**Hand-over after visit: bomb disposal unit, rail and airport police**

They need a tracked bomb disposal robot with a seven-axis arm, driven by radio. Their present machines can't get down a train or aircraft aisle, so an officer in a suit walks in instead. We expect to build 60 a year. This is a premium product: they pay for reach and reliability, and cost comes after both.

**Getting there**
- Pass an aisle 450 mm wide on its tracks.
- Chassis no longer than 850 mm when drawn up short, to turn in a lift.
- Climb stairs of 40° and a single step of 400 mm.
- 3.5 km/h on level ground.
- Long runs on roads must not wear out the tracks. It may be 700 mm wide there.
- 90 kg ready to run, road equipment included.

**Working**
- Reach 2.0 m above the floor (luggage racks) and 1.6 m ahead of the hull (across seats).
- Handle 5 kg at full reach, and lift 20 kg close in.
- Grasp objects up to 100 mm across.
- The operator has no line of sight. He needs to see the route, the arm as a whole and what the gripper holds, also in the dark.

**Staying in service**
- IP65; it is hosed down after use.
- 3 hours on one charge.
- A stop button on the robot must halt all driving and arm movement. The arm must not sink or drop its load, and pictures must keep coming.
- No cables outside that could snag on seats or door handles.
- Fuses and electronics must be reachable without taking the arm off.

They will judge it on their own stairs and in a real carriage. How it is built and where parts come from is open.

**Design reasoning**

**1. What the aisle, the stairs and the rack ask for**

I reckon with 101 kg, my estimate with wheels on, although the target is 90.
- Stairs of 40°: 101 × 9.81 × sin 40° = 637 N. At the track's 115 mm pitch radius that is 73 Nm, or 18 Nm for each of four drives. The lower pair carries more: 26 Nm each on 45°, of 30 Nm rated.
- Lifting one end on two levers 500 mm long: 101 × 9.81 / 4 = 248 N each, so 124 Nm.
- 5 kg held 1.83 m from the shoulder: 90 Nm, plus the arm's own weight.

**2. Short in a lift, long on a stair**

Two fixed tracks would be simpler. To climb a 400 mm step, though, their front ramp must reach the edge, almost as high as the shoulder axis, which is 411 mm up on the tracks. Four flipper tracks do both jobs. Their axles are 420 mm apart and each tip idler is 500 mm out. Raised, the chassis is 2 × (210 + 90 + 65 + 6 + 13) = 768 mm long. With the flippers' lower runs on the floor, the tip idlers stand about 1,390 mm apart and support the arm to the front.

Wheels of 304 mm diameter fit on the sprocket hubs, each by a 50 mm square boss and one M8 screw. The tracks' radius at the sprocket is 131 mm, so with the flippers raised the tyres carry the robot.

**3. Two drives on one axle**

The traction shaft must pass through the flipper's joint and the traction motor sits behind it, so the flipper motor can't sit on the axis. I choose a hollow strain wave gear, size 25, and set its motor 85.8 mm aside behind a 72:16 belt. The motor gives 0.4 × 4.5 × 160 × 0.95 × 0.70 = 192 Nm. The gear's mean rating of 140 Nm governs, against the 124 Nm needed.

Traction is a flat gearmotor per corner, 30 Nm rated and 45 Nm peak. At 92.5 rpm the track runs at 1.11 m/s, or 4.0 km/h.

**4. A track that stays on and can be changed**

- The band is natural rubber over aramid cords, 64 mm wide, with 53 cleats. One row of teeth runs on each side of the sprocket's guide ring and the polyethylene rails.
- A spring pushes the frame out with 26.5 × (69 − 55) = 371 N, and two screws lock it.
- A draw screw pulls the frame back 17 mm, which gives 33 mm of slack. The teeth need 31.5 mm to pass sideways.

**5. An arm that folds short**

Reaching 1.6 m ahead of the hull takes 1.66 m from the shoulder. With rigid links the upper arm would be 780 mm long, and laid back it would stand 172 mm behind the tracks. A 660 mm arm with a 290 mm telescope stands out 52 mm, and it also pushes the gripper straight in between seats.

| Axis | Gear | Rated / peak |
|---|---|---|
| Turret | size 25, belt | 140 / 229 Nm |
| Shoulder | size 32, belt | 255 / 400 Nm |
| Telescope | 12 × 4 ball screw | 900 / 1,200 N |
| Elbow | size 20, belt | 64 / 120 Nm |
| Forearm roll | size 17 | 33 / 70 Nm |
| Wrist | size 17, belt | 50 / 70 Nm |
| Gripper roll | size 14, short | 7.7 / 19 Nm |

With 5 kg at full reach the shoulder has 255 − 90 = 165 Nm left. That would carry 17 kg of arm centred a metre out. A thin-section bearing of 100 × 116 mm shares the tilting moment with the turret's gear.

Stock housed gears are too large for these links. The gear maker builds each set into a cartridge to our drawing, and must confirm its sizes before we cut metal.

**6. Telescope tubes used as extruded**

The tubes are 60 × 56 and 51 × 47 mm, 3 mm thick, in 6061-T6. The outer bore is too long and narrow to mill, so the play is set at assembly. Acetal pads sit on shim rings: 50 − 47 − 2 × (1.15 + 0.30) = 0.10 mm across the sides. The pads that carry the moment sit on the corner flats, where the load runs along the walls instead of bending them.

**7. A grip that holds without power**

An M6 × 1 screw is self-locking and drives two cranks. With two guide links they keep the jaws parallel from 0 to 120 mm. With the jaws about half open, grip is 270 N rated and 300 N peak. Wider open the same thrust grips harder, so the control limits it to 300 N. Lifting 20 kg by friction needs 196 / (2 × 270) = 0.36, so a smooth wet object must be enclosed by the jaws. Flat pads can't do that, so each finger ends in a hook that closes under the load. It must be less than (120 − 100) / 2 = 10 mm deep, and is 8. At 4 mm thick and 11 mm wide it bears its 98 N with 98 × 10 × 6 / (11 × 4²) = 33 MPa; 7075-T6 yields at about 500. The two hooks pass side by side, 2 mm apart, so the pads still shut. With the jaws 100 mm apart, 260 − 170 = 90 mm are left between the gripper's nose and the hooks. A taller load can't be enclosed: the hooks' bare tips then press on its sides instead of the pads, and a smooth wet one of 20 kg must not be lifted so. The hooks have to be tested with 20 kg, also on a box that stands flat and must first be tilted onto them, and on thin and tall objects, where they may cost grip.

**8. Cables inside, boards under a hatch**

- The harness runs through a guide tube on each arm joint's axis. In the telescope it coils round the screw's guard, and a slip ring lets the gripper turn without end.
- The battery's base closes an opening of 144 × 342 mm. The hull's fuses and boards look up under it, and the arm stays on.
- The stop button cuts motor power and closes the spring-applied brakes. Logic, radio and video stay live.
- Five cameras look from nose, shoulder, elbow, wrist and gripper. Three have LED rings, and the nose has two headlamps.

**9. Making sixty a year**

- **Hull tub:** sand-cast A356, walls 8 mm, floor 6 mm, 1.2° draft. Milled from solid it would start as a 52 kg block.
- **Links, housings, frames:** milled or turned, 7075-T6 for the loaded links of flippers, arm and gripper, and mostly 6061-T6 elsewhere, the shoulder housing included. No casting die pays back at this number. Pockets have cutter radii, and the gripper's pin holes are reamed in line.
- **Flat covers:** laser-cut. The battery hood is also bent.
- **Tubes:** sawn from profile and drilled in jigs.
- **Tracks:** press-moulded. At 240 a year they pay for a mould.
- **Bought:** gears, motors, belts, bearings, seals, encoders, battery, cameras, radio, tyres.

**10. Order of assembly**

1. Build the corner carriers with gear and pulley, and fit them to the tub. Hang each belt, lower the motor bracket in, and tension through the holes in the hull's side.
2. Fit the deck plate with bulkhead, shelf and tray.
3. Lower the front deck, turret and shoulder on as one group. Plug in through the hatch, then close it with the battery base.
4. Add flippers, sprockets and tracks.
5. Add the arm from the root outward. Gauge both telescope tubes after plating, pick the shims, and slide the whole stroke by hand before closing.
6. Add cameras, covers and wheels; zero the encoders.

For service, the wheel comes off with one screw, and the forearm's nose draws out 250 mm on its service loops.

**11. Check against the brief**

| Target | Verdict |
|---|---|
| 450 mm aisle | met, 400 mm |
| Chassis 850 mm | met, 768 mm |
| 700 mm on the road | met, about 608 mm, on tyres |
| 40° stairs, 400 mm step | torque met; climbing to be tested |
| 3.5 km/h | met by calculation, 4.0 |
| 90 kg | missed: about 101 kg estimated, 90 without wheels, with nothing in hand; the buyer must be asked whether the 11 kg of wheels may travel apart and the rest may weigh slightly over 90; if the answer is no, 11 kg must come out of the robot |
| 2.0 m high | met, 0.41 + 1.83 = 2.24 m |
| 1.6 m ahead | met, 1.77 m, with the flippers down |
| 5 kg at full reach | elbow met by calculation: it needs about 75 Nm with the forearm level; its motor holds 0.17 × 56 / 12 × 160 × 0.95 × 0.70 = 84 Nm and its gear takes peaks of 120 Nm. The gear's 64 Nm is a mean over the travel, and a swing from hanging to level averages 0.75 × 75 = 56 Nm (cubic mean of the lever). Long loaded work near level would exceed it and must be kept short: the computer keeps the mean while the elbow turns, and warns the operator at 64 Nm. The telescope's tubes see 170 MPa at a peg's hole and yield at 240. The shoulder isn't shown yet: the arm's own moment must be summed before release and stay under 165 Nm |
| 20 kg close in | to be tested; only with the forearm hanging, to about 450 mm high; a smooth wet load 100 mm wide may itself be no taller than about 90 mm; the buyer must be asked whether that will do, or the elbow's drive and the fingers must grow |
| 100 mm object | met, 120 mm between the pads and 120 − 2 × 8 = 104 mm between the hooked tips |
| Views, also in the dark | provided; to be tested |
| IP65 | to be tested; lip seals, O-ring and liquid gasket |
| 3 hours | to be tested; 1,040 Wh allows 347 W on average |
| Stop without sinking, video live | provided; to be tested |
| No outside cables | met; the one lead outside, the whip antenna's, is short and lies under the deck's right rear ear, in the 168 − 32 − 103 = 33 mm gap between hull and track, where no seat or door handle reaches it |
| Electronics reachable with the arm on | met: under the hatch, behind screwed covers in bulkhead, shoulder and elbow, and in the forearm by drawing out its nose |
| Premium cost | not costed |
| Reliability | not shown; the life of gears, belts and tracks has to be worked out and tested |

Limits and open points:
- On tracks alone, full reach with 5 kg is safe to the front and rear only with the flippers down, and not to the sides. With 17 kg of arm centred a metre out, 5 × 1.40 + 17 × 0.57 = 17 kg m tip it over the front idlers and 73 × 0.69 = 50 hold it. With the flippers raised it is 27 against 15, and it tips. The computer works out the tipping moment from joint angles, load and tilt, and stops the arm short of it; how far it then still reaches into a side rack has to be worked out before release and tested. If that is too short, it needs side props or the buyer's consent.
- The buyer's answers on the weight and on the 20 kg lift hold up the release. The model that follows has nothing changed for them yet.
- The gripper roll holds 20 kg no more than 7.7 / 196 = 39 mm off its axis.
- Telescope play may let the gripper rock by an estimated 0.9 to 2.7 mm either way.

design.py (build123d, millimetres) builds the pieces and their assembly, and ends with product, the parts list, where each made piece names the folder of its shop programs. Its other words: bodies: what moves as one, the first standing still; joins: how the copies of a body hold; joints: a tree, each at 0 in the pose drawn; stops: copies that meet at the end of a range; loops: pins that close a linkage; couples: gears, screws, belts and cables; rolls: how it runs on the floor; cables: drawn only; order: each copy with the way it comes from, and how far; show: about six seconds of the product at work; along: threaded on before the wire is fixed; yearly: how many are made in a year; spec: the ratings, loads, sizes and flows of such a product; drives: what moves each axis; tools: tool points with their payload. Part 1 of 5:

FILE: design.py
"""Tracked bomb disposal robot: four flipper tracks, four wheels and a seven-axis arm with a telescope.

The robot faces -y and its left side is +x. 
Screws are A4-80 and go in with medium thread locker, which also seals those that pass a wall."""

import math
from collections import defaultdict, namedtuple
from contextlib import contextmanager

from build123d import *


# Covers, decks and flanges are bedded in liquid gasket, and leads are potted where they pass a lead hole or slot; neither film is drawn

# ---------------------------------------------------------------- axes and pose
AXLE_Y, AXLE_Z = 210, 152
FLIPPER_UP = 23.5
TURRET_Y = -AXLE_Y
SHOULDER_AHEAD, SHOULDER_Z = 55, 432
ARM_ASIDE, ELBOW_SEAT = -82, 19.5
UPPER_ARM, FOREARM, TOOL_POINT, STROKE = 660, 645, 235, 290
UPPER_ARM_UP, FOREARM_UP = 25, 19
CAMERA_DOWN = 30
JAW_ANGLE, JAW_WIDEST = 19, 120

# ---------------------------------------------------------------- screws
PITCH = {2: 0.4, 2.5: 0.45, 3: 0.5, 4: 0.7, 5: 0.8, 6: 1, 8: 1.25, 10: 1.5, 12: 1.5, 18: 1, 20: 1.5}
CLEAR = {2: 2.4, 2.5: 2.9, 3: 3.4, 4: 4.5, 5: 5.5, 6: 6.6, 8: 9}
COUNTERBORE = {2: 4.3, 2.5: 5.1, 3: 6.2, 4: 7.6, 5: 9.5, 6: 11}
TAP_DEPTH = {2: 6, 2.5: 8, 3: 9, 4: 11, 5: 13, 6: 15, 8: 22}
CAP_HEAD = {2: (3.8, 1.5), 2.5: (4.5, 2), 3: (5.5, 2.5), 4: (7, 3), 5: (8.5, 4), 6: (10, 5), 8: (13, 6)}  # ISO 4762: across, key
BUTTON_HEAD = {2.5: (4.7, 1.4, 1.5), 3: (5.7, 1.65, 2), 4: (7.6, 2.2, 2.5), 5: (9.5, 2.75, 3), 6: (10.5, 3.3, 4)}  # ISO 7380: across, high, key
SUNK_HEAD = 2.24  # ISO 10642: head over thread
PRESS, SLIP, PILOT_PLAY, STRETCH, SEAL_GRIP, LIP = 0.02, 0.04, 0.16, 0.978, 0.75, 0.3

# ---------------------------------------------------------------- bought drive parts
Gear = namedtuple("Gear", "d length flange pilot shaft bore reach wall ring_pcd ring_m ring_n out_pcd out_m out_n ratio grams")
# A stock housed unit is too large for these links: the gear maker builds each component set and a slim crossed roller ring into a cartridge, to drawing.
# A cartridge is as long as its set and the output flange behind it
GEAR_SET = {32: ("long", 110, 42), 25: ("long", 85, 34), 20: ("long", 70, 29), 17: ("long", 60, 26.5), 14: ("short", 50, 11)}  # cup; across, and long from circular spline to diaphragm
GEAR = {  # hollow-shaft strain wave cartridges; z = 0 is the mounting face, the output looks to +z
    32: Gear(112, 54, 80, 60, 25, 17, 26, 10, 100, 5, 12, 64, 6, 12, 160, 2700),
    25: Gear(90, 47, 66, 50, 30, 22, 26, 10, 80, 4, 12, 54, 5, 12, 160, 1400),
    20: Gear(70, 42, 50, 36, 17, 11, 17.5, 7, 61, 3, 16, 38, 4, 12, 160, 780),
    17: Gear(62, 39, 44, 32, 15, 10, 17.5, 7, 53, 3, 12, 33, 4, 8, 120, 560),
    14: Gear(52, 24, 36, 26, 12, 8, 16, 7, 44, 2.5, 8, 26, 4, 4, 100, 290),
}
FLANGE_THICK, FLANGE_PROUD, FLANGE_SEAT, LEAD_HOLE = 12, 6, 1.5, 2.9
PILOT_HIGH, PILOT_RIM, GEAR_ROOM = 2, 3.75, 1  # a link that reaches over its cartridge is bored that much larger
GUIDE_GAP, GUIDE_WALL = 0.3, 0.5  # the tube that keeps the cables off a wave generator's bore
Motor = namedtuple("Motor", "d length brake_d brake encoder_d encoder pilot shaft reach pcd m plate")
MOTOR = {60: Motor(60, 38, 52, 18, 40, 8, 22, 8, 24, 40, 4, 8), 45: Motor(43, 26, 38, 13, 30, 6, 16, 5, 17.5, 26, 3, 7)}
Pulley = namedtuple("Pulley", "teeth pitch d width belt thick bore")
PULLEY = {
    "Flipper pulley": Pulley(72, 3, 68, 13, 9, 1.5, GEAR[25].shaft),
    "Shoulder pulley": Pulley(96, 3, 90.9, 13, 9, 1.5, GEAR[32].shaft),
    "Elbow pulley": Pulley(56, 3, 52.7, 9, 6, 1.5, GEAR[20].shaft),
    "Wrist pulley": Pulley(45, 3, 42.2, 9, 6, 1.5, GEAR[17].shaft),
    "Large motor pulley": Pulley(16, 3, 14.5, 13, 9, 1.5, MOTOR[60].shaft),
    "Small motor pulley": Pulley(12, 3, 10.7, 9, 6, 1.5, MOTOR[45].shaft),
}
Stage = namedtuple("Stage", "gear motor wheel pinion length centres")


def belt_stage(gear, motor, wheel, pinion, length):
    """The centres are those that a stock belt of that length asks for."""
    large, small = (PULLEY[name].teeth * PULLEY[name].pitch / math.pi for name in (wheel, pinion))
    straight = length - math.pi * (large + small) / 2
    return Stage(gear, motor, wheel, pinion, length, round((straight + math.sqrt(straight ** 2 - 2 * (large - small) ** 2)) / 4, 1))


STAGE = {
    "Flipper": belt_stage(25, 60, "Flipper pulley", "Large motor pulley", 312),
    "Turret": belt_stage(25, 60, "Flipper pulley", "Large motor pulley", 264),
    "Shoulder": belt_stage(32, 60, "Shoulder pulley", "Large motor pulley", 402),
    "Elbow": belt_stage(20, 45, "Elbow pulley", "Small motor pulley", 234),
    "Wrist": belt_stage(17, 45, "Wrist pulley", "Small motor pulley", 381),
}
TAKE_UP, BELT_SLACK = 0.5, 3  # each motor shifts either way to tension its belt; a flipper's comes further in, to let the belt over its pulley
WASHER = {3: (7, 3.2, 0.5), 4: (9, 4.3, 0.8), 5: (10, 5.3, 1), 8: (16, 8.4, 1.6)}  # ISO 7089
BRIDGE = {60: (36, 19), 45: (27, 12)}  # motor bridges: legs aside, legs high
BEARING = {6203: (17, 40, 12, 24.4), 6001: (12, 28, 8, 17.1)}  # sealed, 2RS: bore, outside, width, over the inner ring
Rotor = namedtuple("Rotor", "gear seat start brake bearing bore outside wide disc")
ROTOR = {"Roll": Rotor(17, 150.5, 101, 108, 61704, 20, 27, 4, (48, 10, 2)),  # the gear's seat, the shaft's end and the brake's back along the link; the disc: across, from the brake's back, thick
         "Hand": Rotor(14, 77.5, 43.5, 47, 61702, 15, 21, 4, (40, 7, 1.2))}
ROTOR_STEP, DISC_PLAY = 3, 0.1  # a rotor shaft is that much thicker between its two thin-section ball bearings
TURRET_BEARING, TURRET_SEAL = (100, 116, 8, 107), (105, 117, 6)
GROMMET = {"Lead grommet": (6.5, 7, 2.4), "Camera grommet": (6.5, 15, 2.4), "Elbow grommet": (6.5, 21, 2.4), "Cheek grommet": (9.5, 7, 7.6), "Deck grommet": (18, 14, 15)}  # hole, length, bore
SEAL = {"Corner seal": (100, 116, 12.5), "Shoulder seal": (116, 121, 3.5), "Elbow seal": (70, 75, 5.5),
        "Roll seal": (62, 74, 7), "Wrist seal": (62, 68, 4), "Gripper seal": (49, 53, 4.5)}  # face lip seals, which a seal maker turns to size: bore, outside, fitted width
DRIVE_BOARD, DRIVE_HOLES = (46, 34), [(-19.5, 0), (19.5, 0)]
POWER_BOARD, POWER_HOLES = (150, 60), [(x, y) for x in (-70, 0, 70) for y in (-25, 25)]
BOARD, BOSS_HIGH, PLUG_HIGH, SENSOR_PLUG_HIGH = 1.6, 3, 17.5, 7.5  # Micro-Fit 3.0 and JST GH, mated
GAP_PAD, GAP_PAD_AT = (22, 12, 3.5), (-4, -1)  # under a servo drive's bridge
DRIVE_PLUGS = {"in": (-8, 11.5), "on": (8, 11.5), "motor": (-8, -11.5), "sensor": (9, -12.5)}
POWER_PLUGS = {"battery": (0, -2), "arm": (56, -23), "shoulder": (54, 23), "computer": (20, 23), "stop": (-20, 23), "switch": (-10, 23), "contactor": (-30, 23), "traction": (-46, 23),
               "camera": (-66, 8), "lamp 1": (-66, -8), "lamp 2": (66, -8), "arm 12 V": (66, 8), **{f"drive {k + 1}": (x, -23) for k, x in enumerate((-56, -38, -20, 20, 38))}}
SOCKET = {16: (28.2, 7.4, 9.9), 6: (13.2, 7.4, 9.9), 12: (14, 5, 5)}  # by ways: Micro-Fit 3.0 headers, 8 A, and a latched double row of 2 mm pitch, 3 A: long, wide, high
SPLITTER, SHOULDER_SPLITTER, WRIST_SPLITTER, WRIST_SOCKETS_R = (30, 12, 10), (52, 44, 12), (52, 16, 3), 18  # potted bodies; the wrist's is a ring
SHOULDER_SOCKETS = {"harness": (16, -10, 15), "socket": (12, 16, 15), "arm": (6, -17, 0), "arm 12 V": (6, 0, 0), "video": (12, 17, 0), "camera": (12, -17, -14), "pan": (12, 0, -14), "tilt": (12, 17, -14)}
WRIST_SOCKETS = {name: 45 * k for k, name in enumerate(("slip ring", "encoder", "camera", "signal in", "jaws in", "motor in", "encoder in", "motor"))}

# ---------------------------------------------------------------- hull; z = 0 is the rim of the tub
RIM_Z, HULL_HALF, HULL_WALL, HULL_FLOOR = 225, 103, 8, 6
NOSE_Y, TAIL_Y, DECK_JOINT = -298, 310, -105
KEEL, BELLY, DRAFT = -153, -128, 1.2
RIM_X = HULL_HALF - HULL_WALL / 2
DECK = 6
DECK_SCREWS = [(s * RIM_X, y) for s in (1, -1) for y in (-45, 50, 140, 280)] + [(s * 50, TAIL_Y - HULL_WALL / 2) for s in (1, -1)]
FRONT_SCREWS = [(s * RIM_X, y) for s in (1, -1) for y in (-50, 85)] + [(s * 72, NOSE_Y + HULL_WALL / 2 - TURRET_Y) for s in (1, -1)]
FRONT_DECK_HIGH, FRONT_DECK_NOSE = 60, -90
LAMPS, VENT_AT = [(-45, -60), (45, -60)], (55, -108)
NOSE_SCREWS, NOSE_SPOT = [(-62, -38), (62, -38)], 2  # they blank the threads for a towing bar
CHARGE_AT, SWITCH_AT, STOP_AT, STOP_DEEP = (0, -40), (50, -40), (104, 13), 22  # two in the tail, the stop button high in the bulkhead's right side
SPOT_FACE = 3.2
# The battery's base is the hull's hatch. Every fuse, board, plug and module screw lies under its opening and looks up
HATCH, HATCH_PLINTH, HATCH_SCREWS = (72, -58, 284), (90, -66.5, 300, 8), [(x, y) for x in (-85, 85) for y in (-56, 40, 120, 205, 280)]  # half its width, front, back, high
HATCH_CORD, HATCH_GROOVE, HATCH_SEAL_OUT = 2.5, (3.4, 1.9), 3.4  # an O-ring, squeezed by a quarter, that far outside the opening
TRAY_POSTS, TRAY_POST_SCREWS, TRAY_DROP, TRAY = [(-84, -2), (84, -2)], [(0, -16), (0, 16)], 70, 4
SHELF_POSTS, SHELF_DROP, SHELF_SPAN, SHELF_SLOT = [(-84, 205), (84, 205)], 19, (92, 284), (17, 177, 199)  # over the rear motors
SHELF_MODULES, TRACTION_DRIVES = {"Contactor": (-52, 134), "Fuse block": (0, 134), "Shunt regulator": (50, 134)}, [(-30, 242), (30, 242)]
BEAM_SCREWS, GASKET, GASKET_GROOVE = [(x, 8.5) for x in (-88, -48, -16, 16, 60, 88)], (8, 2), (9.5, 1.6)  # from the decks' joint
TRAY_DRIVES = [(-50, -48), (-25, -2), (0, -48), (25, -2), (50, -48)]  # two staggered rows, with a finger's room at each latch
POWER_AT, MODULE_HOLES = (0, 57), [(-36, 0), (36, 0)]
BULKHEAD_HIGH, BULKHEAD_DEEP, BULKHEAD_LID = 129, 32, 5
BULKHEAD_FEET = [(x, DECK_JOINT + 16) for x in (-80, 0, 80)]
BULKHEAD_SCREWS = [(x, z) for x in (-99, -33, 33, 99) for z in (4, 125)] + [(-99, 30), (99, 30)]
BULKHEAD_MODULES = {"Computer": (-46, 70), "Radio": (46, 70)}
HOLDER, HOLDER_SCREWS = 6, [(99, 56), (99, 82)]
BULKHEAD_CABLE, BATTERY_CABLE = (40, DECK_JOINT + 18), (0, -5)
BATTERY_Y, BATTERY, BATTERY_BASE, HOOD = 149, (190, 338, 60), 15, 2
BATTERY_FRONT, BATTERY_SOCKET, BATTERY_CORES, CORE = -137.5, (-52, 36), (3.6, -3.6), 6
BATTERY_POSTS = [(x, y) for x in (-83, 83) for y in (-157, 157)]
PULL_SCREWS = [(0, -24), (0, 4)]
WHIP_AT, WHIP_CABLE = (-125, 258), (271, -14)
NOSE_CAMERA_Z, NOSE_CAMERA_SCREWS, NOSE_CAMERA_CABLE = 0, [(-27, 13), (27, 13)], (0, 10.5)
NOSE_CAMERA_SIZE, NOSE_CAMERA_BACK, NOSE_CAMERA_FRONT, NOSE_BACK_SCREWS = (64, 38, 3), 4, 11, [(x, -y) for x, y in NOSE_CAMERA_SCREWS]

# ---------------------------------------------------------------- corners; distances across are from the middle of the hull
CARRIER_D, CARRIER_SPIGOT, CARRIER_PCD, CARRIER_FLANGE = 146, 120, 135, 7
LEG_PCD, LEG_ANGLES = 108, (35, 145, 215, 325)
TRACTION_D, TRACTION_LONG, TRACTION_PILOT, TRACTION_PCD = 96, 63, 40, 76
TRACK_X, TRACK_WIDE, BAND, CLEAT, CLEATS = 168, 64, 6, 13, 53
TOOTH, TOOTH_ROW, CORDS = 5, (6.5, 19), (58, 1)  # a row of teeth on each side of the guide ring and the rails; cords in the middle of the band
SPROCKET_R, SPROCKET_TEETH, SPOKES, SPROCKET_PCD, SPROCKET_SCREWS = 112, 24, 16, 76, 12
SPROCKET_RIM, GUIDE_RING = 102, 11
IDLER_R, IDLER_HOLES, IDLER_PCD = 65, 6, 80
TIP_IDLER, LOW_IDLER = (500, 0), (157, -90)
FRAME, PIVOT_U, FRAME_U = 18, 254, 241
FORK_U, TONGUE_U, DOWEL_U, TONGUE, SLIDER, CHANNEL = 206, 209, 216, 8, (21.9, 19.8), (22, 20)
FRAME_RIM, FRAME_RECESS = 4, 2.5
RAIL_WIDE, RAIL_HIGH, RAIL_IN, POST_EARS = 12, 24.7, 25, 15
LOW_POSTS, TOP_POSTS, LOOSE_POST = (55, 300), (250, 492), 105
ROOT_X, ROOT_FLANGE, ROOT_HUB = 138.5, HULL_HALF + GEAR[25].length - FLANGE_SEAT, 52
ROOT_PLATE, BLOCK_U, ARM_END, CHANNEL_START, SLIDER_START = 11.5, 126, 221, 131, 186
# Drawing the frame back by 17 gives 33 of slack; the track's teeth need 31.5 to pass sideways over guide ring, rails and idlers.
LOCKS, DRAW_BACK, TRACK_TAKE_UP, DRAW_SCREW = [(200, -6.5), (200, 6.5)], 17, 5, 65
SPRING_D, SPRING_WIRE, SPRING_FREE = 19.4, 3.2, 69  # 26.5 N/mm: 370 N as fitted, 820 N drawn back, 1.2 short of solid
TENSIONER_SCREWS, TENSIONER_HALF, SPRING_WINDOW = [(u, v) for u in (174, 194, 214) for v in (-16.5, 16.5)], 22, (150, 167, 17)
SHAFT_IN, SHAFT_OUT, SHAFT_BEARING = 38, 198, 160
SHAFT_KEYS, KEY, KEY_LONG, HUB_KEYWAY = (56, 185), 5, 22, 10.8
HUB_X, SPROCKET_X, BOSS_X, BOSS = 177, 184, 192, 50
HUB_SCREW, KEY_TOP, SPACER_PLAY = [(0, (SPROCKET_X + BOSS_X) / 2)], 10.5, 0.2
WHEEL_X, RIM_PCD, RIM_HALF = 253, 77, 38
TYRE_R, TYRE_LUGS, BEAD_D = AXLE_Z, 16, 101.6  # 4.00-4
TYRE_RIBS = [(72, 46.2), (96, 51.2)]  # on the sidewall: radius, crest

# ---------------------------------------------------------------- turret and shoulder
PEDESTAL_SCREWS, PEDESTAL_SEAT = 166, 17
PEDESTAL_DOWELS, DOWEL_FLOAT, BEARING_Z, BELL_BORE = [(-83, 0), (83, 0)], 1, 46, 91.2
PEDESTAL_R, LUG_R, LUG_ANGLE, LUG = 90, 99, 35, 8
NECK_D, NECK_HIGH = 120, 20.5
NECK_SCREWS = [(x, y) for x in (-40, 40) for y in (-33, 33)] + [(0, 52)]
BARREL_R, SHOULDER_TOP, SHOULDER_BACK = 64, 95, 172
SLOPE_FOOT, SLOPE_HEAD = 20, 44
SHOULDER_RIGHT, SHOULDER_LEFT, SHOULDER_SEAT, COVER_LEFT = -47, 52, -1.5, 105
COVER_SCREWS = [(-60.5, 0), (-30, 52.5), (26.5, 67), (70, 91.5), (140, 91.5), (168.5, 20), (160, -60), (80, -60), (-30, -52.5)]
FEED_WAY, SHOULDER_SPLITTER_AT = (-41, 18), (50, -29, 28)  # the trench in which the turret's leads pass under the belt: middle and width
SHOULDER_DRIVES, VIDEO_AT, VIDEO_PAD = [(75, 67), (128, 67)], (10, 0), 9
SLEEVE_ANGLES, SLEEVE_D, SLEEVE_Z, SLEEVE_SCREWS = (115, 138), 17, (-47, 5), (-34, -6)
SLEEVE_PAD, SLEEVE_PAD_END, SLEEVE_BLEND = 3, 11, 7.2
PORT_SCREWS = [(x, y) for x in (-27, 35) for y in (-10, 10)]
ANTENNA_AT, ANTENNA_NOTCH, ANTENNA_WALL, SOCKET_AT = (-44, 85), 150, 12, (65, 78)
PAN_AT, PAN_FOOT_SCREWS, PAN_SCREWS = (100, 19), [(-14, 0), (14, 0)], [(x, y) for x in (-39, 39) for y in (-21, 21)]
PAN_TOP, POST_TOP, TILT_AT, TILT_BEHIND = 43, 145, (-9, 123), 30
SERVO_D, SERVO_LONG, SERVO_PCD, SERVO_SHAFT, TILT_STUD = 32, 16, 25, 12, 10
SERVO_SEAL, LAMP_LEAD = (SERVO_SHAFT, 16, 3), (0, 17.3)
POST_SCREWS = [(x, z) for x in (-26, 23) for z in (51, 94)] + [(23, 140)]
POST_FRONT, POST_FRONT_SCREWS = 27, [(-16, 128), (-16, 119)]  # they blank the threads for a laser pointer
BEZEL, BEZEL_THICK, BEZEL_SCREWS = 44, 6, [(y, z) for y in (-18.3, 18.3) for z in (-18.3, 18.3)]

# ---------------------------------------------------------------- upper arm; x runs from the shoulder axis to the elbow
ROOT_R, ROOT_END, ROOT_HALF, ROOT_LID = 61, 75, 28, 7
ROOT_LID_SCREWS = [(-56.5, 0), (0, 56.5), (0, -56.5), (56, 48), (56, -48)]
MOUNT_SCREWS = [(y, z) for y in (-39, 39) for z in (-18, 18)]
OUTER_TUBE, INNER_TUBE, TUBE_WALL = (60, 56, 11), (51, 47, 8.4), 3  # high, wide, corner
OUTER_START, OUTER_END, OUTER_SCREWS_X, WIPER = 83, 519.5, 93, 2
EDGE_STRIP, EDGE_SCREWS = (104, 516, 10, 1.5), [(x, 0) for x in (116, 245, 375, 504)]  # start, end, wide, thick
INNER_START, INNER_END = 103, 560
SPINDLE_FACE, SPINDLE_PCD, SPINDLE_PILOT, COUPLING, CROSS_PIN, NECK_END = 124, 26, 50, 20, 14, 143
NUT_X, BALL_NUT, NUT_THREAD = 150, (22, 22), (18, 8)  # body and threaded nose: across, long
PUSH_TUBE, PUSH_END, PUSH_PIN = (20, 17), 550, 543
GUARD, GUARD_START, GUARD_END, GUARD_NOSE, GUARD_SEAT = (25, 23), 134, 512, 10, (23.52, 10)
HARNESS_WAY, CABLE_HOLE, COIL_R, COIL_TURNS, COIL_SPAN = (-14.6, -14.6), 6.2, 16, 24, (165, 505)
TAIL_PADS_X, MOUTH_PADS_X, PADS_ASIDE, PAD_D, PAD_PEG = (111, 124), (511, 495.5), (-10.5, 10.5), 12, 5.6
PAD_HEAD, PAD_SHIM = 1.15, (12, 6, 0.3)  # the shim ring under each head is DIN 988: outside, bore, thickness for tubes of mean size
BLOCK_START, BLOCK_R, BLOCK_HALF = 525, 38, 34
BLOCK_FLANGE = -ARM_ASIDE - ELBOW_SEAT - GEAR[20].length + FLANGE_SEAT
BLOCK_FLOOR, VEE_RELIEF, BLOCK_CLAMPS = BLOCK_FLANGE - 11.5, 1.6, [(x, y) for x in (534, 552) for y in (-8, 8)]
BLOCK_SCREWS = [(x, y) for x in (540, 590) for y in (-19, 19)]  # they blank the threads for a tool's bracket
WIPER_SCREWS = [(y, z) for y in (-34, 34) for z in (-22, 0, 22)]
BLOCK_LID_SCREWS = [(x, y) for x in (580, 650) for y in (-34.5, 34.5)] + [(UPPER_ARM + 34.5, 0)]
BLOCK_DRIVE, BLOCK_SPLITTER = (603, 0), 638

# ---------------------------------------------------------------- forearm; x runs from the elbow axis to the wrist, z to the robot's right
ELBOW_R, ELBOW_LEFT, ELBOW_RIGHT, ELBOW_END = 41, -37, 44, 148
ELBOW_COVER_SCREWS = [(x, y) for x in (0, 38, 76, 112) for y in (-37.6, 37.6)] + [(-37.6, 0)]
ELBOW_CAMERA_X, ELBOW_SHOE, ELBOW_CAMERA_SCREWS, ELBOW_CAMERA_CABLE = 109, 10, [(-91, 0), (-73, 0)], (-45, 12)
CAMERA_BASE, CAMERA_BASE_SCREWS = 6, [(-16, -3), (-64, -3)]  # they blank the threads for a sight
ELBOW_SOCKET = (8, 11)
ROLL_SEAT, ROLL_SCREWS = ROTOR["Roll"].seat, [(y, z) for y in (-33, 33) for z in (-29, 29)]
ROLL_SIDE_SCREWS = [(s * y, t * z) for y, z in ((36.5, 20), (25.5, 32.5)) for s in (1, -1) for t in (1, -1)]
COLLAR_X, COLLAR_FLANGE = 176, ROLL_SEAT + GEAR[17].length - FLANGE_SEAT
FORE_TUBE, FORE_START, FORE_END, FORE_SPIGOT = (60, 62, 9), 198, 462, 28
NOSE_CENTRE, CHEEK_Z, CHEEK_R, CHEEK_THICK, CHEEK_OUT = 535, -34, 31, 7, -60
CHEEK_CABLE = (NOSE_CENTRE + 3, 0)
CHEEK_SCREWS = [(x, s * y) for x, y in ((474, 13), (526, 20), (549, 15)) for s in (1, -1)]
CHEEK_COVER_SCREWS = [(x, y) for x in (497, 535, 571, 607, 645) for y in (-28, 28)] + [(469, 0), (673, 0)]
NOSE_LID_SCREWS = [(x, s * y) for x, y in ((478, 21), (546, 21)) for s in (1, -1)]
STRIP_Z, STRIP_START, STRIP_DRIVES, STRIP_SCREWS = -20, 228, [(x, 0) for x in (265, 314, 363, 412)], [(440, -9), (440, 9)]

# ---------------------------------------------------------------- wrist and gripper; x runs from the wrist axis to the tool
WRIST_R, WRIST_HALF, WRIST_END, WRIST_PLATE, HAND_SEAT = 36.5, 33, 91, 6, ROTOR["Hand"].seat
WRIST_FLANGE = CHEEK_Z + GEAR[17].length - FLANGE_SEAT
WRIST_FLOOR = WRIST_FLANGE + 9.5
WRIST_FRONT_SCREWS = [(y, z) for y in (-32.5, 32.5) for z in (-27, -9, 9, 27)]
WRIST_LID_SCREWS = [(-33, 0), (0, 33), (0, -33), (37, 24), (37, -24)]
WRIST_SIDE_SCREW = (68, 18)  # it blanks the thread for a tool's lead clip
WRIST_CAMERA_X, WRIST_SHOE, WRIST_CAMERA_SCREWS, WRIST_CAMERA_CABLE = 100, 8, [(-61.5, -11), (-61.5, 11)], (-74, 0)
WRIST_CAMERA_WAY = (WRIST_CAMERA_X + WRIST_CAMERA_CABLE[0], 26)  # down through the floor, beside the gear
HAND_X = HAND_SEAT + GEAR[14].length - FLANGE_SEAT
HOLDER_X, SLIP_RING = 37.5, (24, 9.5)
PALM_X, SLOT_X, PALM_END, PALM_HALF, SLOT_HALF = 112, 117, 152, 16, 9.5
PALM_SCREWS = [(y, z) for y in (-20, 20) for z in (-5, 5)]
CRANK_PIVOT, GUIDE_OFFSET, LINK, CRANK, CRANK_MID = (135, 23), (-10, 15), 60, 14, 27
FINGER_IN, JAW_PAD = 15.5, 2
HOOK_DEEP, HOOK_X, HOOK_ASIDE = 8, (83, 87), 1  # beyond the jaw pad; along the finger; off its middle, so that the two hooks pass each other
JAW_MODULE, JAW_TEETH, JAW_BACKLASH, JAW_SHAFT, JAW_FLAT = 0.8, 26, 0.06, 5, 2
JAW_COLLAR, JAW_COLLAR_D, NUT_HALF, THRUST, JAW_BUSH = 2.5, 14, 4.5, (15, 4), (8, 4)  # outside and length of thrust bearing and bush
JAW_RELIEF, JAW_THREAD_END = 4.6, PALM_END - JAW_COLLAR - 2
JAW_MOTOR_Z = -JAW_MODULE * JAW_TEETH
JAW_NOSE_SCREWS = [(y, z) for y in (-9.8, 9.8) for z in (12.8, -31.4)]
FINGER_BACK = ((8, 17), (46, 1))  # the sloping back of a finger, from its knuckle
FINGER_SCREWS = [(x, y) for x in (-14, 0, 14) for y in (-7.5, 7.5)]
HAND_CAMERA_SCREWS = [(118, -17), (118, 17)]


# ================================================================ sketches and features
XY, YZ, ZX = Plane.XY, Plane.YZ, Plane.ZX
FRONT = Plane.XZ
ORIGIN = [(0, 0)]


def polar(radius, angle, centre=(0, 0)):
    return centre[0] + radius * math.cos(math.radians(angle)), centre[1] + radius * math.sin(math.radians(angle))


def circle_of(pcd, count, first=0, centre=(0, 0)):
    return [polar(pcd / 2, first + 360 * k / count, centre) for k in range(count)]


def shifted(points, by):
    return [(x + by[0], y + by[1]) for x, y in points]


def outline(*corners):
    """A face through corners (x, y); a third number rounds the corner, or chamfers it if negative."""
    points, runs = [Vector(*c[:2]) for c in corners], []
    for k, corner in enumerate(corners):
        here, size = points[k], corner[2] if len(corner) > 2 else 0
        back, on = (points[k - 1] - here).normalized(), (points[(k + 1) % len(points)] - here).normalized()
        half = math.radians(back.get_angle(on)) / 2
        leg = size / math.tan(half) if size > 0 else -size
        crown = [here + (back + on).normalized() * (size / math.sin(half) - size)] if size > 0 else []
        runs.append([here + back * leg, *crown, here + on * leg] if size else [here])
    edges = []
    for run, following in zip(runs, runs[1:] + runs[:1]):
        if len(run) > 1:
            edges.append(Edge.make_three_point_arc(*run) if len(run) == 3 else Edge.make_line(*run))
        if (following[0] - run[-1]).length > 1e-6:
            edges.append(Edge.make_line(run[-1], following[0]))
    return Face(Wire(edges))


def rectangle(x0, x1, y0, y1, corner=0):
    return outline((x0, y0, corner), (x1, y0, corner), (x1, y1, corner), (x0, y1, corner))


def centred(wide, high, corner=0, at=(0, 0)):
    return rectangle(at[0] - wide / 2, at[0] + wide / 2, at[1] - high / 2, at[1] + high / 2, corner)


def mirrored(*corners):
    """An outline that is symmetric about the x axis, from its upper half."""
    return outline(*corners, *[(c[0], -c[1], *c[2:]) for c in reversed(corners)])


def disc(d, at=(0, 0)):
    return Face(Wire.make_circle(d / 2, Plane(origin=(*at, 0))))


def octagon(size, inset=0):
    high, wide, corner = size
    return centred(high - 2 * inset, wide - 2 * inset, -(corner - inset * (2 - math.sqrt(2))))


def tangents(circles):
    """For circles (x, y, r) in anticlockwise order: the outward direction, in degrees, of the run that leaves each."""
    return [math.degrees(math.atan2(b[1] - a[1], b[0] - a[0]) - math.acos((a[2] - b[2]) / math.dist(a[:2], b[:2])))
            for a, b in zip(circles, circles[1:] + circles[:1])]


def wrap(*circles, grow=0):
    """The face inside a band that is drawn tight round the circles."""
    ways, edges = tangents(circles), []
    for k, (x, y, r) in enumerate(circles):
        start, following = ways[k - 1], circles[(k + 1) % len(circles)]
        sweep = (ways[k] - start) % 360
        edges.append(Edge.make_three_point_arc(*[polar(r + grow, start + sweep * t, (x, y)) for t in (0, 0.5, 1)]))
        edges.append(Edge.make_line(polar(r + grow, ways[k], (x, y)), polar(following[2] + grow, ways[k], following)))
    return Face(Wire(edges))


def slot(a, b, wide):
    return wrap((*a, wide / 2), (*b, wide / 2))


def pad(faces, start, end, on=XY, mode=Mode.ADD):
    """Extrudes one face or several from one height on a plane to another."""
    faces = faces if isinstance(faces, list) else [faces]
    extrude([on.offset(start) * face for face in faces], amount=abs(end - start), dir=on.z_dir * math.copysign(1, end - start), mode=mode)


def pocket(faces, start, end, on=XY):
    pad(faces, start, end, on, Mode.SUBTRACT)


def turn(*profile, on=XY, at=(0, 0), mode=Mode.ADD):
    """Revolves corners (radius, height) about the normal of a plane."""
    centre = on.from_local_coords((*at, 0))
    revolve(Plane(centre, on.x_dir, -on.y_dir) * outline(*profile), Axis(centre, on.z_dir), mode=mode)


def tube(outside, inside, start, end, on=XY):
    turn((inside / 2, start), (outside / 2, start), (outside / 2, end), (inside / 2, end), on=on)


def holes(points, d, start, end, on=XY):
    pocket([disc(d, at) for at in points], start, end, on)


def tapped(points, m, face, way, on=XY, depth=None):
    """Blind threads that enter at a face and run the given way (1 or -1) along the plane's normal."""
    holes(points, m, face, face + way * (depth or TAP_DEPTH[m]), on)


def counterbored(points, m, face, seat, end, on=XY):
    holes(points, COUNTERBORE[m], face, seat, on)
    holes(points, CLEAR[m], seat, end, on)


def countersunk(points, m, face, end, on=XY):
    way, head = math.copysign(1, end - face), SUNK_HEAD * m / 2
    for at in points:
        turn((0, face), (head, face), (CLEAR[m] / 2, face + way * (head - CLEAR[m] / 2)), (CLEAR[m] / 2, end), (0, end), on=on, at=at, mode=Mode.SUBTRACT)


def seat(d, face, floor, on=XY, at=(0, 0), lead=0.5):
    """A bore with a lead-in chamfer."""
    way = math.copysign(lead, floor - face)
    turn((0, face), (d / 2 + lead, face), (d / 2, face + way), (d / 2, floor), (0, floor), on=on, at=at, mode=Mode.SUBTRACT)


def rim_at(part, height, on=XY):
    """The outer edges of the largest flat face at that height."""
    level = on.offset(height)
    faces = [f for f in part.faces().filter_by(GeomType.PLANE) if abs(abs(f.normal_at().dot(level.z_dir)) - 1) < 1e-6 and abs(level.to_local_coords(f.center()).Z) < 1e-4]
    return max(faces, key=lambda f: f.area).outer_wire().edges()


def foot_at(part, height):
    """The edges round what stands on the flange at that height."""
    return max((f for f in part.faces().filter_by(Plane.XY) if abs(f.center().Z - height) < 1e-4), key=lambda f: f.area).inner_wires()[0].edges()


def ring_points(size):
    gear = GEAR[size]
    return circle_of(gear.ring_pcd, gear.ring_n, 180 / gear.ring_n)


def flange_points(size, centre=(0, 0)):
    gear = GEAR[size]
    return circle_of(gear.out_pcd, gear.out_n, 180 / gear.out_n, centre)


def motor_points(size, centre=(0, 0)):
    return circle_of(MOTOR[size].pcd, 3, 0, centre)


def lead_point(size, angle=90, centre=(0, 0)):
    """The hole along a gear unit's ring through which the output encoder's lead comes in."""
    return polar(GEAR[size].ring_pcd / 2, angle, centre)


def ring_top(size):
    """Where the output encoder's head lies, from the mounting face."""
    return GEAR[size].length - FLANGE_PROUD


def gear_mount(size, face, way, on=XY, at=(0, 0), sunk=True, lead=90, rotor=None):
    """Pilot bore and screw holes in the wall that carries a gear unit; the unit stands on face and looks the given way.

    With a rotor, the wall holds its front bearing between a lip and the unit's pilot."""
    gear = GEAR[size]
    back = face - way * gear.wall
    holes([at], gear.pilot + SLIP, face, face - way * PILOT_HIGH if rotor else back, on)
    if rotor:
        holes([at], rotor.outside, face, face - way * (PILOT_HIGH + rotor.wide), on)
        holes([at], rotor.outside - 2, face, back, on)
    holes(shifted(ring_points(size), at), CLEAR[gear.ring_m], face, back, on)
    holes([lead_point(size, lead, at)], LEAD_HOLE, face, back, on)
    if sunk:
        holes(shifted(ring_points(size), at), COUNTERBORE[gear.ring_m], back, back + way * gear.ring_m, on)


def flange_mount(size, face, way, thick, back, on=XY, at=(0, 0)):
    """Recess and counterbored holes for a gear unit's output flange; the link lies the given way from face."""
    gear = GEAR[size]
    seat(gear.flange + SLIP, face, face + way * FLANGE_SEAT, on, at)
    counterbored(flange_points(size, at), gear.out_m, back, face + way * (FLANGE_SEAT + thick), face, on)


def motor_mount(size, face, way, at=(0, 0), shift=(0, 0)):
    """Pilot bore and counterbored holes in a plate that lies the given way from a motor's face; with a shift back and on they are slots along x."""
    motor = MOTOR[size]
    back, points = face + way * motor.plate, motor_points(size, at)
    for centres, d, end in (([at], motor.pilot + SLIP, face), (points, CLEAR[motor.m], face), (points, COUNTERBORE[motor.m], back - way * motor.m)):
        pocket([slot((x - shift[0], y), (x + shift[1], y), d) if any(shift) else disc(d, (x, y)) for x, y in centres], back, end)


def board_bosses(centres, floor, way, pattern=DRIVE_HOLES, depth=TAP_DEPTH[2.5]):
    points = [p for centre in centres for p in shifted(pattern, centre)]
    pad([disc(6, p) for p in points], floor, floor + way * BOSS_HIGH)
    tapped(points, 2.5, floor + way * BOSS_HIGH, -way, depth=depth)


# ================================================================ the track's path, in the flipper's plane
WHEELS = ((0, 0, SPROCKET_R), (*LOW_IDLER, IDLER_R), (*TIP_IDLER, IDLER_R))
RUN_WAYS = tangents(WHEELS)


def run_plane(wheel, way, along):
    """A plane on the foot of a guide rail: x along the run from the wheel, the normal outward."""
    x, y, r = WHEELS[wheel]
    return Plane((*polar(r - RAIL_IN, way, (x, y)), 0), (*polar(1, way + along), 0), (*polar(1, way), 0))


LOW_RUN, TOP_RUN = run_plane(1, RUN_WAYS[1], 90), run_plane(0, RUN_WAYS[2], -90)
LOW_RUN_LONG = math.dist(LOW_IDLER, TIP_IDLER)


def beside(run, along, out, corner=0):
    point = run.from_local_coords((along, 0, out))
    return point.X, point.Y, corner


def track_stations():
    """Where each cleat sits on the inside of the band: (x, y, outward direction). The first is straight behind the sprocket.

    They are spaced along the cords, where the pitch is 30.1 on the straights as on the sprocket."""
    legs = []
    for k, (x, y, r) in enumerate(WHEELS):
        start, following = RUN_WAYS[k - 1], WHEELS[(k + 1) % 3]
        legs.append((math.radians((RUN_WAYS[k] - start) % 360) * (r + BAND / 2), (x, y), r, start, True))
        legs.append((math.dist(polar(r, RUN_WAYS[k], (x, y)), polar(following[2], RUN_WAYS[k], following)), (x, y), r, RUN_WAYS[k], False))
    total, first = sum(leg[0] for leg in legs), math.radians((180 - RUN_WAYS[-1]) % 360) * (SPROCKET_R + BAND / 2)
    for n in range(CLEATS):
        s = (first + n * total / CLEATS) % total
        for length, centre, r, way, round_wheel in legs:
            if s <= length:
                way += math.degrees(s / (r + BAND / 2)) * round_wheel
                yield *polar(s * (not round_wheel), way + 90, polar(r, way, centre)), way
                break
            s -= length


# ================================================================ hull
def tub_profile(wall=0, floor=0, top=0):
    """The tub seen from the side, with the draft of its end walls."""
    lean = math.tan(math.radians(DRAFT))
    keel, belly = KEEL + floor, BELLY + floor
    return outline((NOSE_Y + wall - lean * top, top), (NOSE_Y + wall - lean * keel, keel, 76 - wall), (20 - AXLE_Y, keel, 60), (-90, belly, 60), (90, belly, 60),
                   (AXLE_Y - 20, keel, 60), (TAIL_Y - wall + lean * keel, keel, 76 - wall), (TAIL_Y - wall + lean * top, top))


def tub_room(top=10):
    lean, half = math.tan(math.radians(DRAFT)), HULL_HALF - HULL_WALL
    with BuildPart() as room:
        pad(tub_profile(HULL_WALL, HULL_FLOOR, top), -HULL_HALF, HULL_HALF, YZ)
        pad(outline((-half - lean * top, top), (-half - lean * KEEL, KEEL), (half + lean * KEEL, KEEL), (half + lean * top, top)), -400, 400, FRONT, Mode.INTERSECT)
        fillet([e for e in room.edges() if abs(e.center().X) > half / 2 and e.center().Z < top - 1], 5)
    return room.part


# In line with the screws of each flipper motor, so that a key reaches them when the belt is tensioned
KEY_HOLES = [(end * (AXLE_Y - x), AXLE_Z - RIM_Z + y) for end in (1, -1) for x, y in motor_points(60, (STAGE["Flipper"].centres, 0))]
TRAY_SCREWS, SHELF_SCREWS = ([p for at in posts for p in shifted(TRAY_POST_SCREWS, at)] for posts in (TRAY_POSTS, SHELF_POSTS))


def make_hull_tub():
    axles = [(s * AXLE_Y, AXLE_Z - RIM_Z) for s in (1, -1)]
    with BuildPart() as tub:
        pad(tub_profile(), -HULL_HALF, HULL_HALF, YZ)
        add(tub_room(), mode=Mode.SUBTRACT)
        for side in (1, -1):
            for axle in axles:
                seat(CARRIER_SPIGOT + SLIP, side * HULL_HALF, side * 90, YZ, axle)
                holes(circle_of(CARRIER_PCD, 6, 0, axle), 5, side * HULL_HALF, side * 90, YZ)
            holes(KEY_HOLES, 6, side * HULL_HALF, side * 90, YZ)
        holes([VENT_AT], 12, HULL_HALF, 90, YZ)
        holes([WHIP_CABLE], GROMMET["Lead grommet"][0], -HULL_HALF, -90, YZ)
        tapped(DECK_SCREWS + shifted(FRONT_SCREWS, (0, TURRET_Y)), 4, 0, -1)
        holes(LAMPS, 30, -NOSE_Y, -NOSE_Y - SPOT_FACE, FRONT)
        holes(LAMPS, 20, -NOSE_Y, -NOSE_Y - 14, FRONT)
        holes(NOSE_SCREWS, 11, -NOSE_Y, -NOSE_Y - NOSE_SPOT, FRONT)
        holes(NOSE_SCREWS, 5, -NOSE_Y, -NOSE_Y - 14, FRONT)
        holes([CHARGE_AT, SWITCH_AT], 30, -TAIL_Y, SPOT_FACE - TAIL_Y, FRONT)  # charging socket and main switch
        holes([CHARGE_AT, SWITCH_AT], 20, -TAIL_Y, 14 - TAIL_Y, FRONT)
    return tub.part


def make_front_deck():
    back, nose, top = DECK_JOINT - TURRET_Y, FRONT_DECK_NOSE, FRONT_DECK_HIGH
    with BuildPart() as deck:
        pad(outline((-94, back, 4), (-94, -22, 50), (-46, nose, 22), (46, nose, 22), (94, -22, 50), (94, back, 4)), 0, top)
        chamfer(rim_at(deck, top), 1)
        pad(outline((-HULL_HALF, back), (-HULL_HALF, nose, 6), (HULL_HALF, nose, 6), (HULL_HALF, back)), 0, DECK)
        pocket(outline((-87, back - 7, 10.5), (-87, -20, 43), (-42, nose + 9, 15), (42, nose + 9, 15), (87, -20, 43), (87, back - 7, 10.5)), 0, top - 10)
        holes(ORIGIN, 140, 0, top)
        pocket(rectangle(-44, 44, 30, 75, 10.5), 0, top)  # turret motor
        pocket(disc(64, (0, STAGE["Turret"].centres)), 0, top - 8)
        tapped(circle_of(PEDESTAL_SCREWS, 4, 45), 5, top, -1)
        holes(PEDESTAL_DOWELS, 5 - PRESS, top, top - 10)
        holes([polar(LUG_R, LUG_ANGLE)], 5, top, top - 10)
        holes(FRONT_SCREWS, CLEAR[4], 0, DECK)
        holes(NOSE_CAMERA_SCREWS, 3, -nose, -nose - 9, FRONT)
        holes([NOSE_CAMERA_CABLE], GROMMET["Camera grommet"][0], -nose, -nose - 9, FRONT)
    return deck.part


def hatch_opening(grow=0, origin=0):
    half, front, back = HATCH
    return rectangle(-half - grow, half + grow, front - origin - grow, back - origin + grow, 13 + grow)


def make_deck_plate():
    x, y = WHIP_AT
    with BuildPart() as plate:
        pad(outline((-HULL_HALF, DECK_JOINT), (HULL_HALF, DECK_JOINT), (HULL_HALF, TAIL_Y, 4), (-HULL_HALF, TAIL_Y, 4),
                    (-HULL_HALF, y + 17, 6), (x - 9, y + 9, 6), (x - 9, y - 9, 6), (-HULL_HALF, y - 17, 6)), 0, DECK)
        pocket(hatch_opening(), 0, DECK)
        holes(DECK_SCREWS + BULKHEAD_FEET, CLEAR[4], 0, DECK)
        countersunk(TRAY_SCREWS + SHELF_SCREWS, 4, DECK, 0)
        holes(shifted(BEAM_SCREWS, (0, DECK_JOINT)), 3, 0, DECK)
        holes(HATCH_SCREWS, 4, 0, DECK)
        holes([WHIP_AT], 8, 0, DECK)
        holes([BULKHEAD_CABLE], 18, 0, DECK)
    return plate.part


BEAM_HALF, BEAM_HIGH = HULL_HALF - HULL_WALL - 0.5, 7


def make_deck_beam():
    """Backs the joint of the two decks, and presses a gasket against both"""
    with BuildPart() as beam:
        pad(rectangle(-BEAM_HALF, BEAM_HALF, -8, 12), -BEAM_HIGH, 0)
        pocket(centred(2 * HULL_HALF, GASKET_GROOVE[0]), -GASKET_GROOVE[1], 0)
        holes(BEAM_SCREWS, CLEAR[3], -BEAM_HIGH, 0)
    return beam.part


def make_deck_gasket():
    with BuildPart() as gasket:
        pad(centred(2 * BEAM_HALF, GASKET[0]), 0, GASKET[1])
    return gasket.part


def make_tray_post():
    """Hangs the tray under the deck plate and leads its heat there"""
    with BuildPart() as post:
        pad(centred(10, 68), 0, TRAY_DROP)
        tapped(TRAY_POST_SCREWS, 4, 0, 1)
        tapped(TRAY_POST_SCREWS, 4, TRAY_DROP, -1)
    return post.part


def make_tray():
    """Heat spreader for the boards; it hangs under the deck plate"""
    with BuildPart() as tray:
        pad(rectangle(-89, 89, -70, 88, 6), 0, TRAY)
        board_bosses(TRAY_DRIVES, TRAY, 1, depth=TRAY + BOSS_HIGH)
        board_bosses([POWER_AT], TRAY, 1, POWER_HOLES, TRAY + BOSS_HIGH)
        holes(TRAY_SCREWS, CLEAR[4], 0, TRAY)
    return tray.part


def make_shelf_post():
    """Hangs the shelf under the deck plate and leads its heat there"""
    with BuildPart() as post:
        pad(centred(10, 68), 0, SHELF_DROP)
        holes(TRAY_POST_SCREWS, 4, 0, SHELF_DROP)
        pocket(centred(20, 9), SHELF_DROP - 2, SHELF_DROP)  # clears the tip of a hatch screw
    return post.part


def make_shelf():
    """Carries fuses, contactor, shunt regulator and traction drives; the motors' leads go down through its slot"""
    (front, back), (x, y), half = SHELF_SPAN, SHELF_POSTS[1], HATCH[0]
    with BuildPart() as shelf:
        pad([rectangle(-half, half, front, back, 4), centred(2 * x + 10, 68, 4, (0, y))], 0, TRAY)
        pocket(rectangle(-SHELF_SLOT[0], *SHELF_SLOT, 4), 0, TRAY)
        holes([p for at in (*SHELF_MODULES.values(), *TRACTION_DRIVES) for p in shifted([(v, u) for u, v in MODULE_HOLES], at)], 3, 0, TRAY)
        holes(SHELF_SCREWS, CLEAR[4], 0, TRAY)
    return shelf.part


def make_bulkhead():
    """Box for computer and radio behind the turret. x across, y up, z forward from its open back."""
    feet = [(x, DECK_JOINT + BULKHEAD_DEEP - y) for x, y in BULKHEAD_FEET]
    with BuildPart() as box:
        pad(outline((-HULL_HALF, 0), (HULL_HALF, 0), (HULL_HALF, BULKHEAD_HIGH, 4), (-HULL_HALF, BULKHEAD_HIGH, 4)), 0, BULKHEAD_DEEP)
        pad(outline((-98, 56), (98, 56), (98, 124, 16), (-98, 124, 16)), BULKHEAD_DEEP, BULKHEAD_DEEP + 6)
        chamfer(rim_at(box, BULKHEAD_DEEP + 6), 2)
        pocket(rectangle(-95, 95, 8, BULKHEAD_HIGH - 8, 10.5), 0, BULKHEAD_DEEP - 3)
        tapped(BULKHEAD_SCREWS, 3, 0, 1)
        tapped(HOLDER_SCREWS + [(-x, y) for x, y in HOLDER_SCREWS], 4, 0, 1)
        tapped([p for at in BULKHEAD_MODULES.values() for p in shifted(MODULE_HOLES, at)], 3, BULKHEAD_DEEP - 3, 1, depth=7)
        holes(feet, 4, 0, -8, FRONT)
        holes([(BULKHEAD_CABLE[0], DECK_JOINT + BULKHEAD_DEEP - BULKHEAD_CABLE[1])], 18, 0, -8, FRONT)
        holes([STOP_AT], 20, -HULL_HALF, -90, YZ)
    return box.part

def make_bulkhead_lid():
    with BuildPart() as lid:
        pad(outline((-HULL_HALF, 0), (HULL_HALF, 0), (HULL_HALF, BULKHEAD_HIGH, 4), (-HULL_HALF, BULKHEAD_HIGH, 4)), -BULKHEAD_LID, 0)
        counterbored(BULKHEAD_SCREWS, 3, -BULKHEAD_LID, -3, 0)
        holes(HOLDER_SCREWS + [(-x, y) for x, y in HOLDER_SCREWS], CLEAR[4], -BULKHEAD_LID, 0)
    return lid.part


def make_tool_holder():
    """The slotted plate of a tool magazine, on which a tool is parked for the gripper."""
    with BuildPart() as holder:
        pad(outline((92, 46, 3), (188, 46, 40), (188, 182, 9), (144, 182, 9), (144, 92, 3), (92, 92, 3)), -HOLDER / 2, HOLDER / 2)
        pocket(rectangle(153, 179, 92, 173, 7), -HOLDER / 2, HOLDER / 2)
        holes(HOLDER_SCREWS, CLEAR[4], -HOLDER / 2, HOLDER / 2)
    return holder.part


def make_battery_base():
    """Its plinth closes the deck's opening; the screws are reached with the hood off."""
    (wide, long, _), (half, front, back, plinth), (groove, deep) = BATTERY, HATCH_PLINTH, HATCH_GROOVE
    with BuildPart() as base:
        pad(centred(wide + 4, long + 4, 6), plinth, BATTERY_BASE)
        chamfer(rim_at(base, BATTERY_BASE), 1)
        pad(rectangle(-half, half, front - BATTERY_Y, back - BATTERY_Y, 6), 0, plinth)
        pocket(centred(160, 286, 7.5, (0, 5)), BATTERY_BASE - 3, BATTERY_BASE)
        pocket(hatch_opening(-2, BATTERY_Y), 0, plinth - 3)
        pocket(rectangle(2 - HATCH[0], HATCH[0] - 2, 2 - long / 2, HATCH[2] - BATTERY_Y - 2, 11), 0, plinth)
        pocket(hatch_opening(HATCH_SEAL_OUT + groove / 2, BATTERY_Y) - hatch_opening(HATCH_SEAL_OUT - groove / 2, BATTERY_Y), 0, deep)
        counterbored(shifted(HATCH_SCREWS, (0, -BATTERY_Y)), 4, BATTERY_BASE, 4, 0)
        counterbored(BATTERY_POSTS, 5, 0, plinth, BATTERY_BASE)
        holes([(0, BATTERY_CABLE[1] - BATTERY_Y)], 18, 0, BATTERY_BASE)
    return base.part


def make_battery_hood():
    """A bent box, whose corners the posts close; the inner bend radius is one thickness."""
    wide, long, high = BATTERY
    with BuildPart() as hood:
        for half, span, on in ((wide / 2, long / 2 - 2 * HOOD, FRONT), (long / 2, wide / 2 - 2 * HOOD, YZ)):
            pad(outline((-half, 0), (-half, high, 2 * HOOD), (half, high, 2 * HOOD), (half, 0), (half - HOOD, 0),
                        (half - HOOD, high - HOOD, HOOD), (HOOD - half, high - HOOD, HOOD), (HOOD - half, 0)), -span, span, on)
        holes(BATTERY_POSTS, CLEAR[5], high - HOOD, high)
        holes(PULL_SCREWS, CLEAR[3], high - HOOD, high)
    return hood.part


def make_battery_post():
    """Backs the ends of two of the hood's walls and fills the corner between them; the origin is its screw."""
    high, outside = BATTERY[2], BATTERY[0] / 2 - BATTERY_POSTS[-1][0]
    wall, notch = outside - HOOD - 0.1, outside - 2 * HOOD + 0.1
    with BuildPart() as post:
        pad(rectangle(-6, wall, -6, wall), 0, high - 2 * HOOD)
        pad(rectangle(notch, outside, notch, outside), 0, high - 1)
        pad(disc(10), high - 2 * HOOD, high - HOOD)
        tapped(ORIGIN, 5, 0, 1)
        tapped(ORIGIN, 5, high - HOOD, -1)
    return post.part


def make_battery_pull():
    with BuildPart() as pull:
        pad(outline((-30, 0), (-18, 0), (-18, 3, 1.5), (-2, 3, 1.5), (-2, 0), (10, 0), (10, 6, 2), (-30, 6, 2)), -4, 4, YZ)
        holes(PULL_SCREWS, 3, 0, 6)
    return pull.part


def make_nose_camera_housing():
    """z points ahead from the deck's nose, y up."""
    face = NOSE_CAMERA_FRONT + 3
    with BuildPart() as housing:
        pad(centred(*NOSE_CAMERA_SIZE), NOSE_CAMERA_BACK, face)
        chamfer(rim_at(housing, face), 1)
        pocket(centred(40, 31, 3.2), NOSE_CAMERA_BACK, NOSE_CAMERA_FRONT)
        holes(ORIGIN, 22.1, NOSE_CAMERA_FRONT, face)
        counterbored(NOSE_CAMERA_SCREWS + NOSE_BACK_SCREWS, 3, face, NOSE_CAMERA_BACK + 6, NOSE_CAMERA_BACK)
    return housing.part


def make_nose_camera_back():
    """Closes the housing, which hangs below the deck."""
    with BuildPart() as back:
        pad(centred(*NOSE_CAMERA_SIZE), 0, NOSE_CAMERA_BACK)
        holes(NOSE_CAMERA_SCREWS, CLEAR[3], 0, NOSE_CAMERA_BACK)
        holes([NOSE_CAMERA_CABLE], GROMMET["Camera grommet"][0], 0, NOSE_CAMERA_BACK)
        holes(NOSE_BACK_SCREWS, 3, 0, NOSE_CAMERA_BACK)
    return back.part


# ================================================================ corner drive
LEG_POINTS = [polar(LEG_PCD / 2, angle) for angle in LEG_ANGLES]


def make_corner_carrier():
    """Holds a flipper's gear unit in the side of the hull; z = 0 lies on the hull."""
    gear, sleeve = GEAR[25], SEAL["Corner seal"][0] / 2
    with BuildPart() as carrier:
        turn((gear.pilot / 2 + 0.02, -gear.wall), ((CARRIER_SPIGOT - PILOT_PLAY) / 2, -gear.wall, -1), ((CARRIER_SPIGOT - PILOT_PLAY) / 2, 0), (CARRIER_D / 2, 0), (CARRIER_D / 2, CARRIER_FLANGE, -1),
             (sleeve, CARRIER_FLANGE), (sleeve, 31, -0.5), (gear.d / 2 + 0.2, 31, -0.5), (gear.d / 2 + 0.2, 0), (gear.pilot / 2 + 0.02, 0, -0.5))
        gear_mount(25, 0, 1)
        holes(circle_of(CARRIER_PCD, 6), CLEAR[5], 0, CARRIER_FLANGE)
        holes(LEG_POINTS, CLEAR[4], -gear.wall, CARRIER_FLANGE)
        holes(LEG_POINTS, 9.1, -gear.wall, 1.5 - gear.wall)
    return carrier.part


def make_drive_bracket():
    """Carries the traction gearmotor and the flipper motor; z = 0 is their face."""
    centres, plate = STAGE["Flipper"].centres, MOTOR[60].plate
    top = plate + BRIDGE[60][1] + 1.5
    (lx, ly), *_ = LEG_POINTS
    with BuildPart() as bracket:
        pad(wrap((centres, 0, 27), (lx, ly, 8), (-lx, ly, 8), (-lx, -ly, 8), (lx, -ly, 8)), 0, plate)
        pad([disc(9, at) for at in LEG_POINTS], plate, top)
        tapped(LEG_POINTS, 4, top, -1, depth=12)
        holes(ORIGIN, TRACTION_PILOT + SLIP, 0, plate)
        counterbored(circle_of(TRACTION_PCD, 4, 45), 4, plate, plate - 4, 0)
        motor_mount(60, 0, 1, (centres, 0), (BELT_SLACK, TAKE_UP))
    return bracket.part


def make_drive_shaft():
    """Runs in one ball bearing and in the gearmotor's output. z is measured from the middle of the hull. Keyways to DIN 6885, 5 x 5."""
    half = (KEY_LONG - KEY) / 2
    with BuildPart() as shaft:
        turn((0, SHAFT_IN), (7 - 0.01, SHAFT_IN, -1), (7 - 0.01, 74), (9, 78), (9, SHAFT_BEARING - 12), (10.5, SHAFT_BEARING - 9),
             (10.5, SHAFT_BEARING), (8.505, SHAFT_BEARING), (8.505, SHAFT_OUT, -1), (0, SHAFT_OUT))
        tapped(ORIGIN, 8, SHAFT_OUT, -1, depth=17)
        for middle, r in zip(SHAFT_KEYS, (7, 8.5)):
            pocket(slot((0, middle - half), (0, middle + half), KEY - PRESS), r - 3, r + 1, YZ)
    return shaft.part


def make_bearing_spacer():
    """Stands on the gear unit's flange and keeps the bearing's outer ring at the root's lip. Its play lets the root seat on the flange first."""
    r, long = (BEARING[6203][1] - PILOT_PLAY) / 2, SHAFT_BEARING - ROOT_FLANGE - FLANGE_SEAT - SPACER_PLAY
    with BuildPart() as spacer:
        turn((17.5, 0), (r, 0), (r, long, -0.5), (17.5, long))
    return spacer.part


def make_sprocket_hub():
    """z is measured from the middle of the hull. The square boss drives the wheel."""
    start = SHAFT_BEARING + BEARING[6203][2]
    with BuildPart() as hub:
        turn((8.495, start, -0.5), (13, start), (13, HUB_X), (44, HUB_X, -0.5), (44, SPROCKET_X), (31 - PILOT_PLAY / 2, SPROCKET_X), (31 - PILOT_PLAY / 2, BOSS_X), (8.495, BOSS_X))
        pad(centred(BOSS, BOSS, 14), BOSS_X, BOSS_X + 8)
        chamfer(rim_at(hub, BOSS_X + 8), 1)
        holes(ORIGIN, 16.99, BOSS_X, BOSS_X + 8)
        pocket(rectangle(0, HUB_KEYWAY, -(KEY + SLIP) / 2, (KEY + SLIP) / 2), start, BOSS_X + 8)
        holes(HUB_SCREW, 5, HUB_KEYWAY, 31, YZ)  # a set screw on the key holds the hub when the wheel is off; the sprocket covers it
        holes(circle_of(SPROCKET_PCD, SPROCKET_SCREWS, 15), 4, HUB_X, SPROCKET_X)
    return hub.part


def make_sprocket():
    """z = 0 is the face on the hub. Dished spokes carry the rim under the middle of the band; its plain guide ring runs between the two rows of teeth."""
    spoke, boss, r, middle = 6, 45, SPROCKET_R - 0.05, TRACK_X - SPROCKET_X
    half, rim, back = 180 / SPOKES, SPROCKET_RIM, 2 * middle
    inner, outer = (half - math.degrees(math.asin(spoke / 2 / radius)) for radius in (boss, rim))
    window = mirrored((*polar(boss + 0.5, inner), 3.2), (*polar(rim - 1, outer), 4))
    gaps = [mirrored((r - TOOTH - 0.7, 5.6, 3.2), (r + 2, 9.5)).rotate(Axis.Z, 360 * k / SPROCKET_TEETH) for k in range(SPROCKET_TEETH)]
    with BuildPart() as sprocket:
        turn((31, 0, -0.5), (47, 0), (rim, -10), (rim, back, -0.5), (r, back), (r, 0), (rim, 0), (50, 8), (31, 8))
        pocket([window.rotate(Axis.Z, 360 * k / SPOKES) for k in range(SPOKES)], -10, 8)
        pocket(gaps, middle + GUIDE_RING / 2, 0)
        pocket(gaps, middle - GUIDE_RING / 2, back)
        counterbored(circle_of(SPROCKET_PCD, SPROCKET_SCREWS, 15), 4, 8, 4, 0)
    return sprocket.part


# ================================================================ flipper
def tensioner_profile():
    return mirrored((BLOCK_U, TENSIONER_HALF, -11), (ARM_END, TENSIONER_HALF, 3))
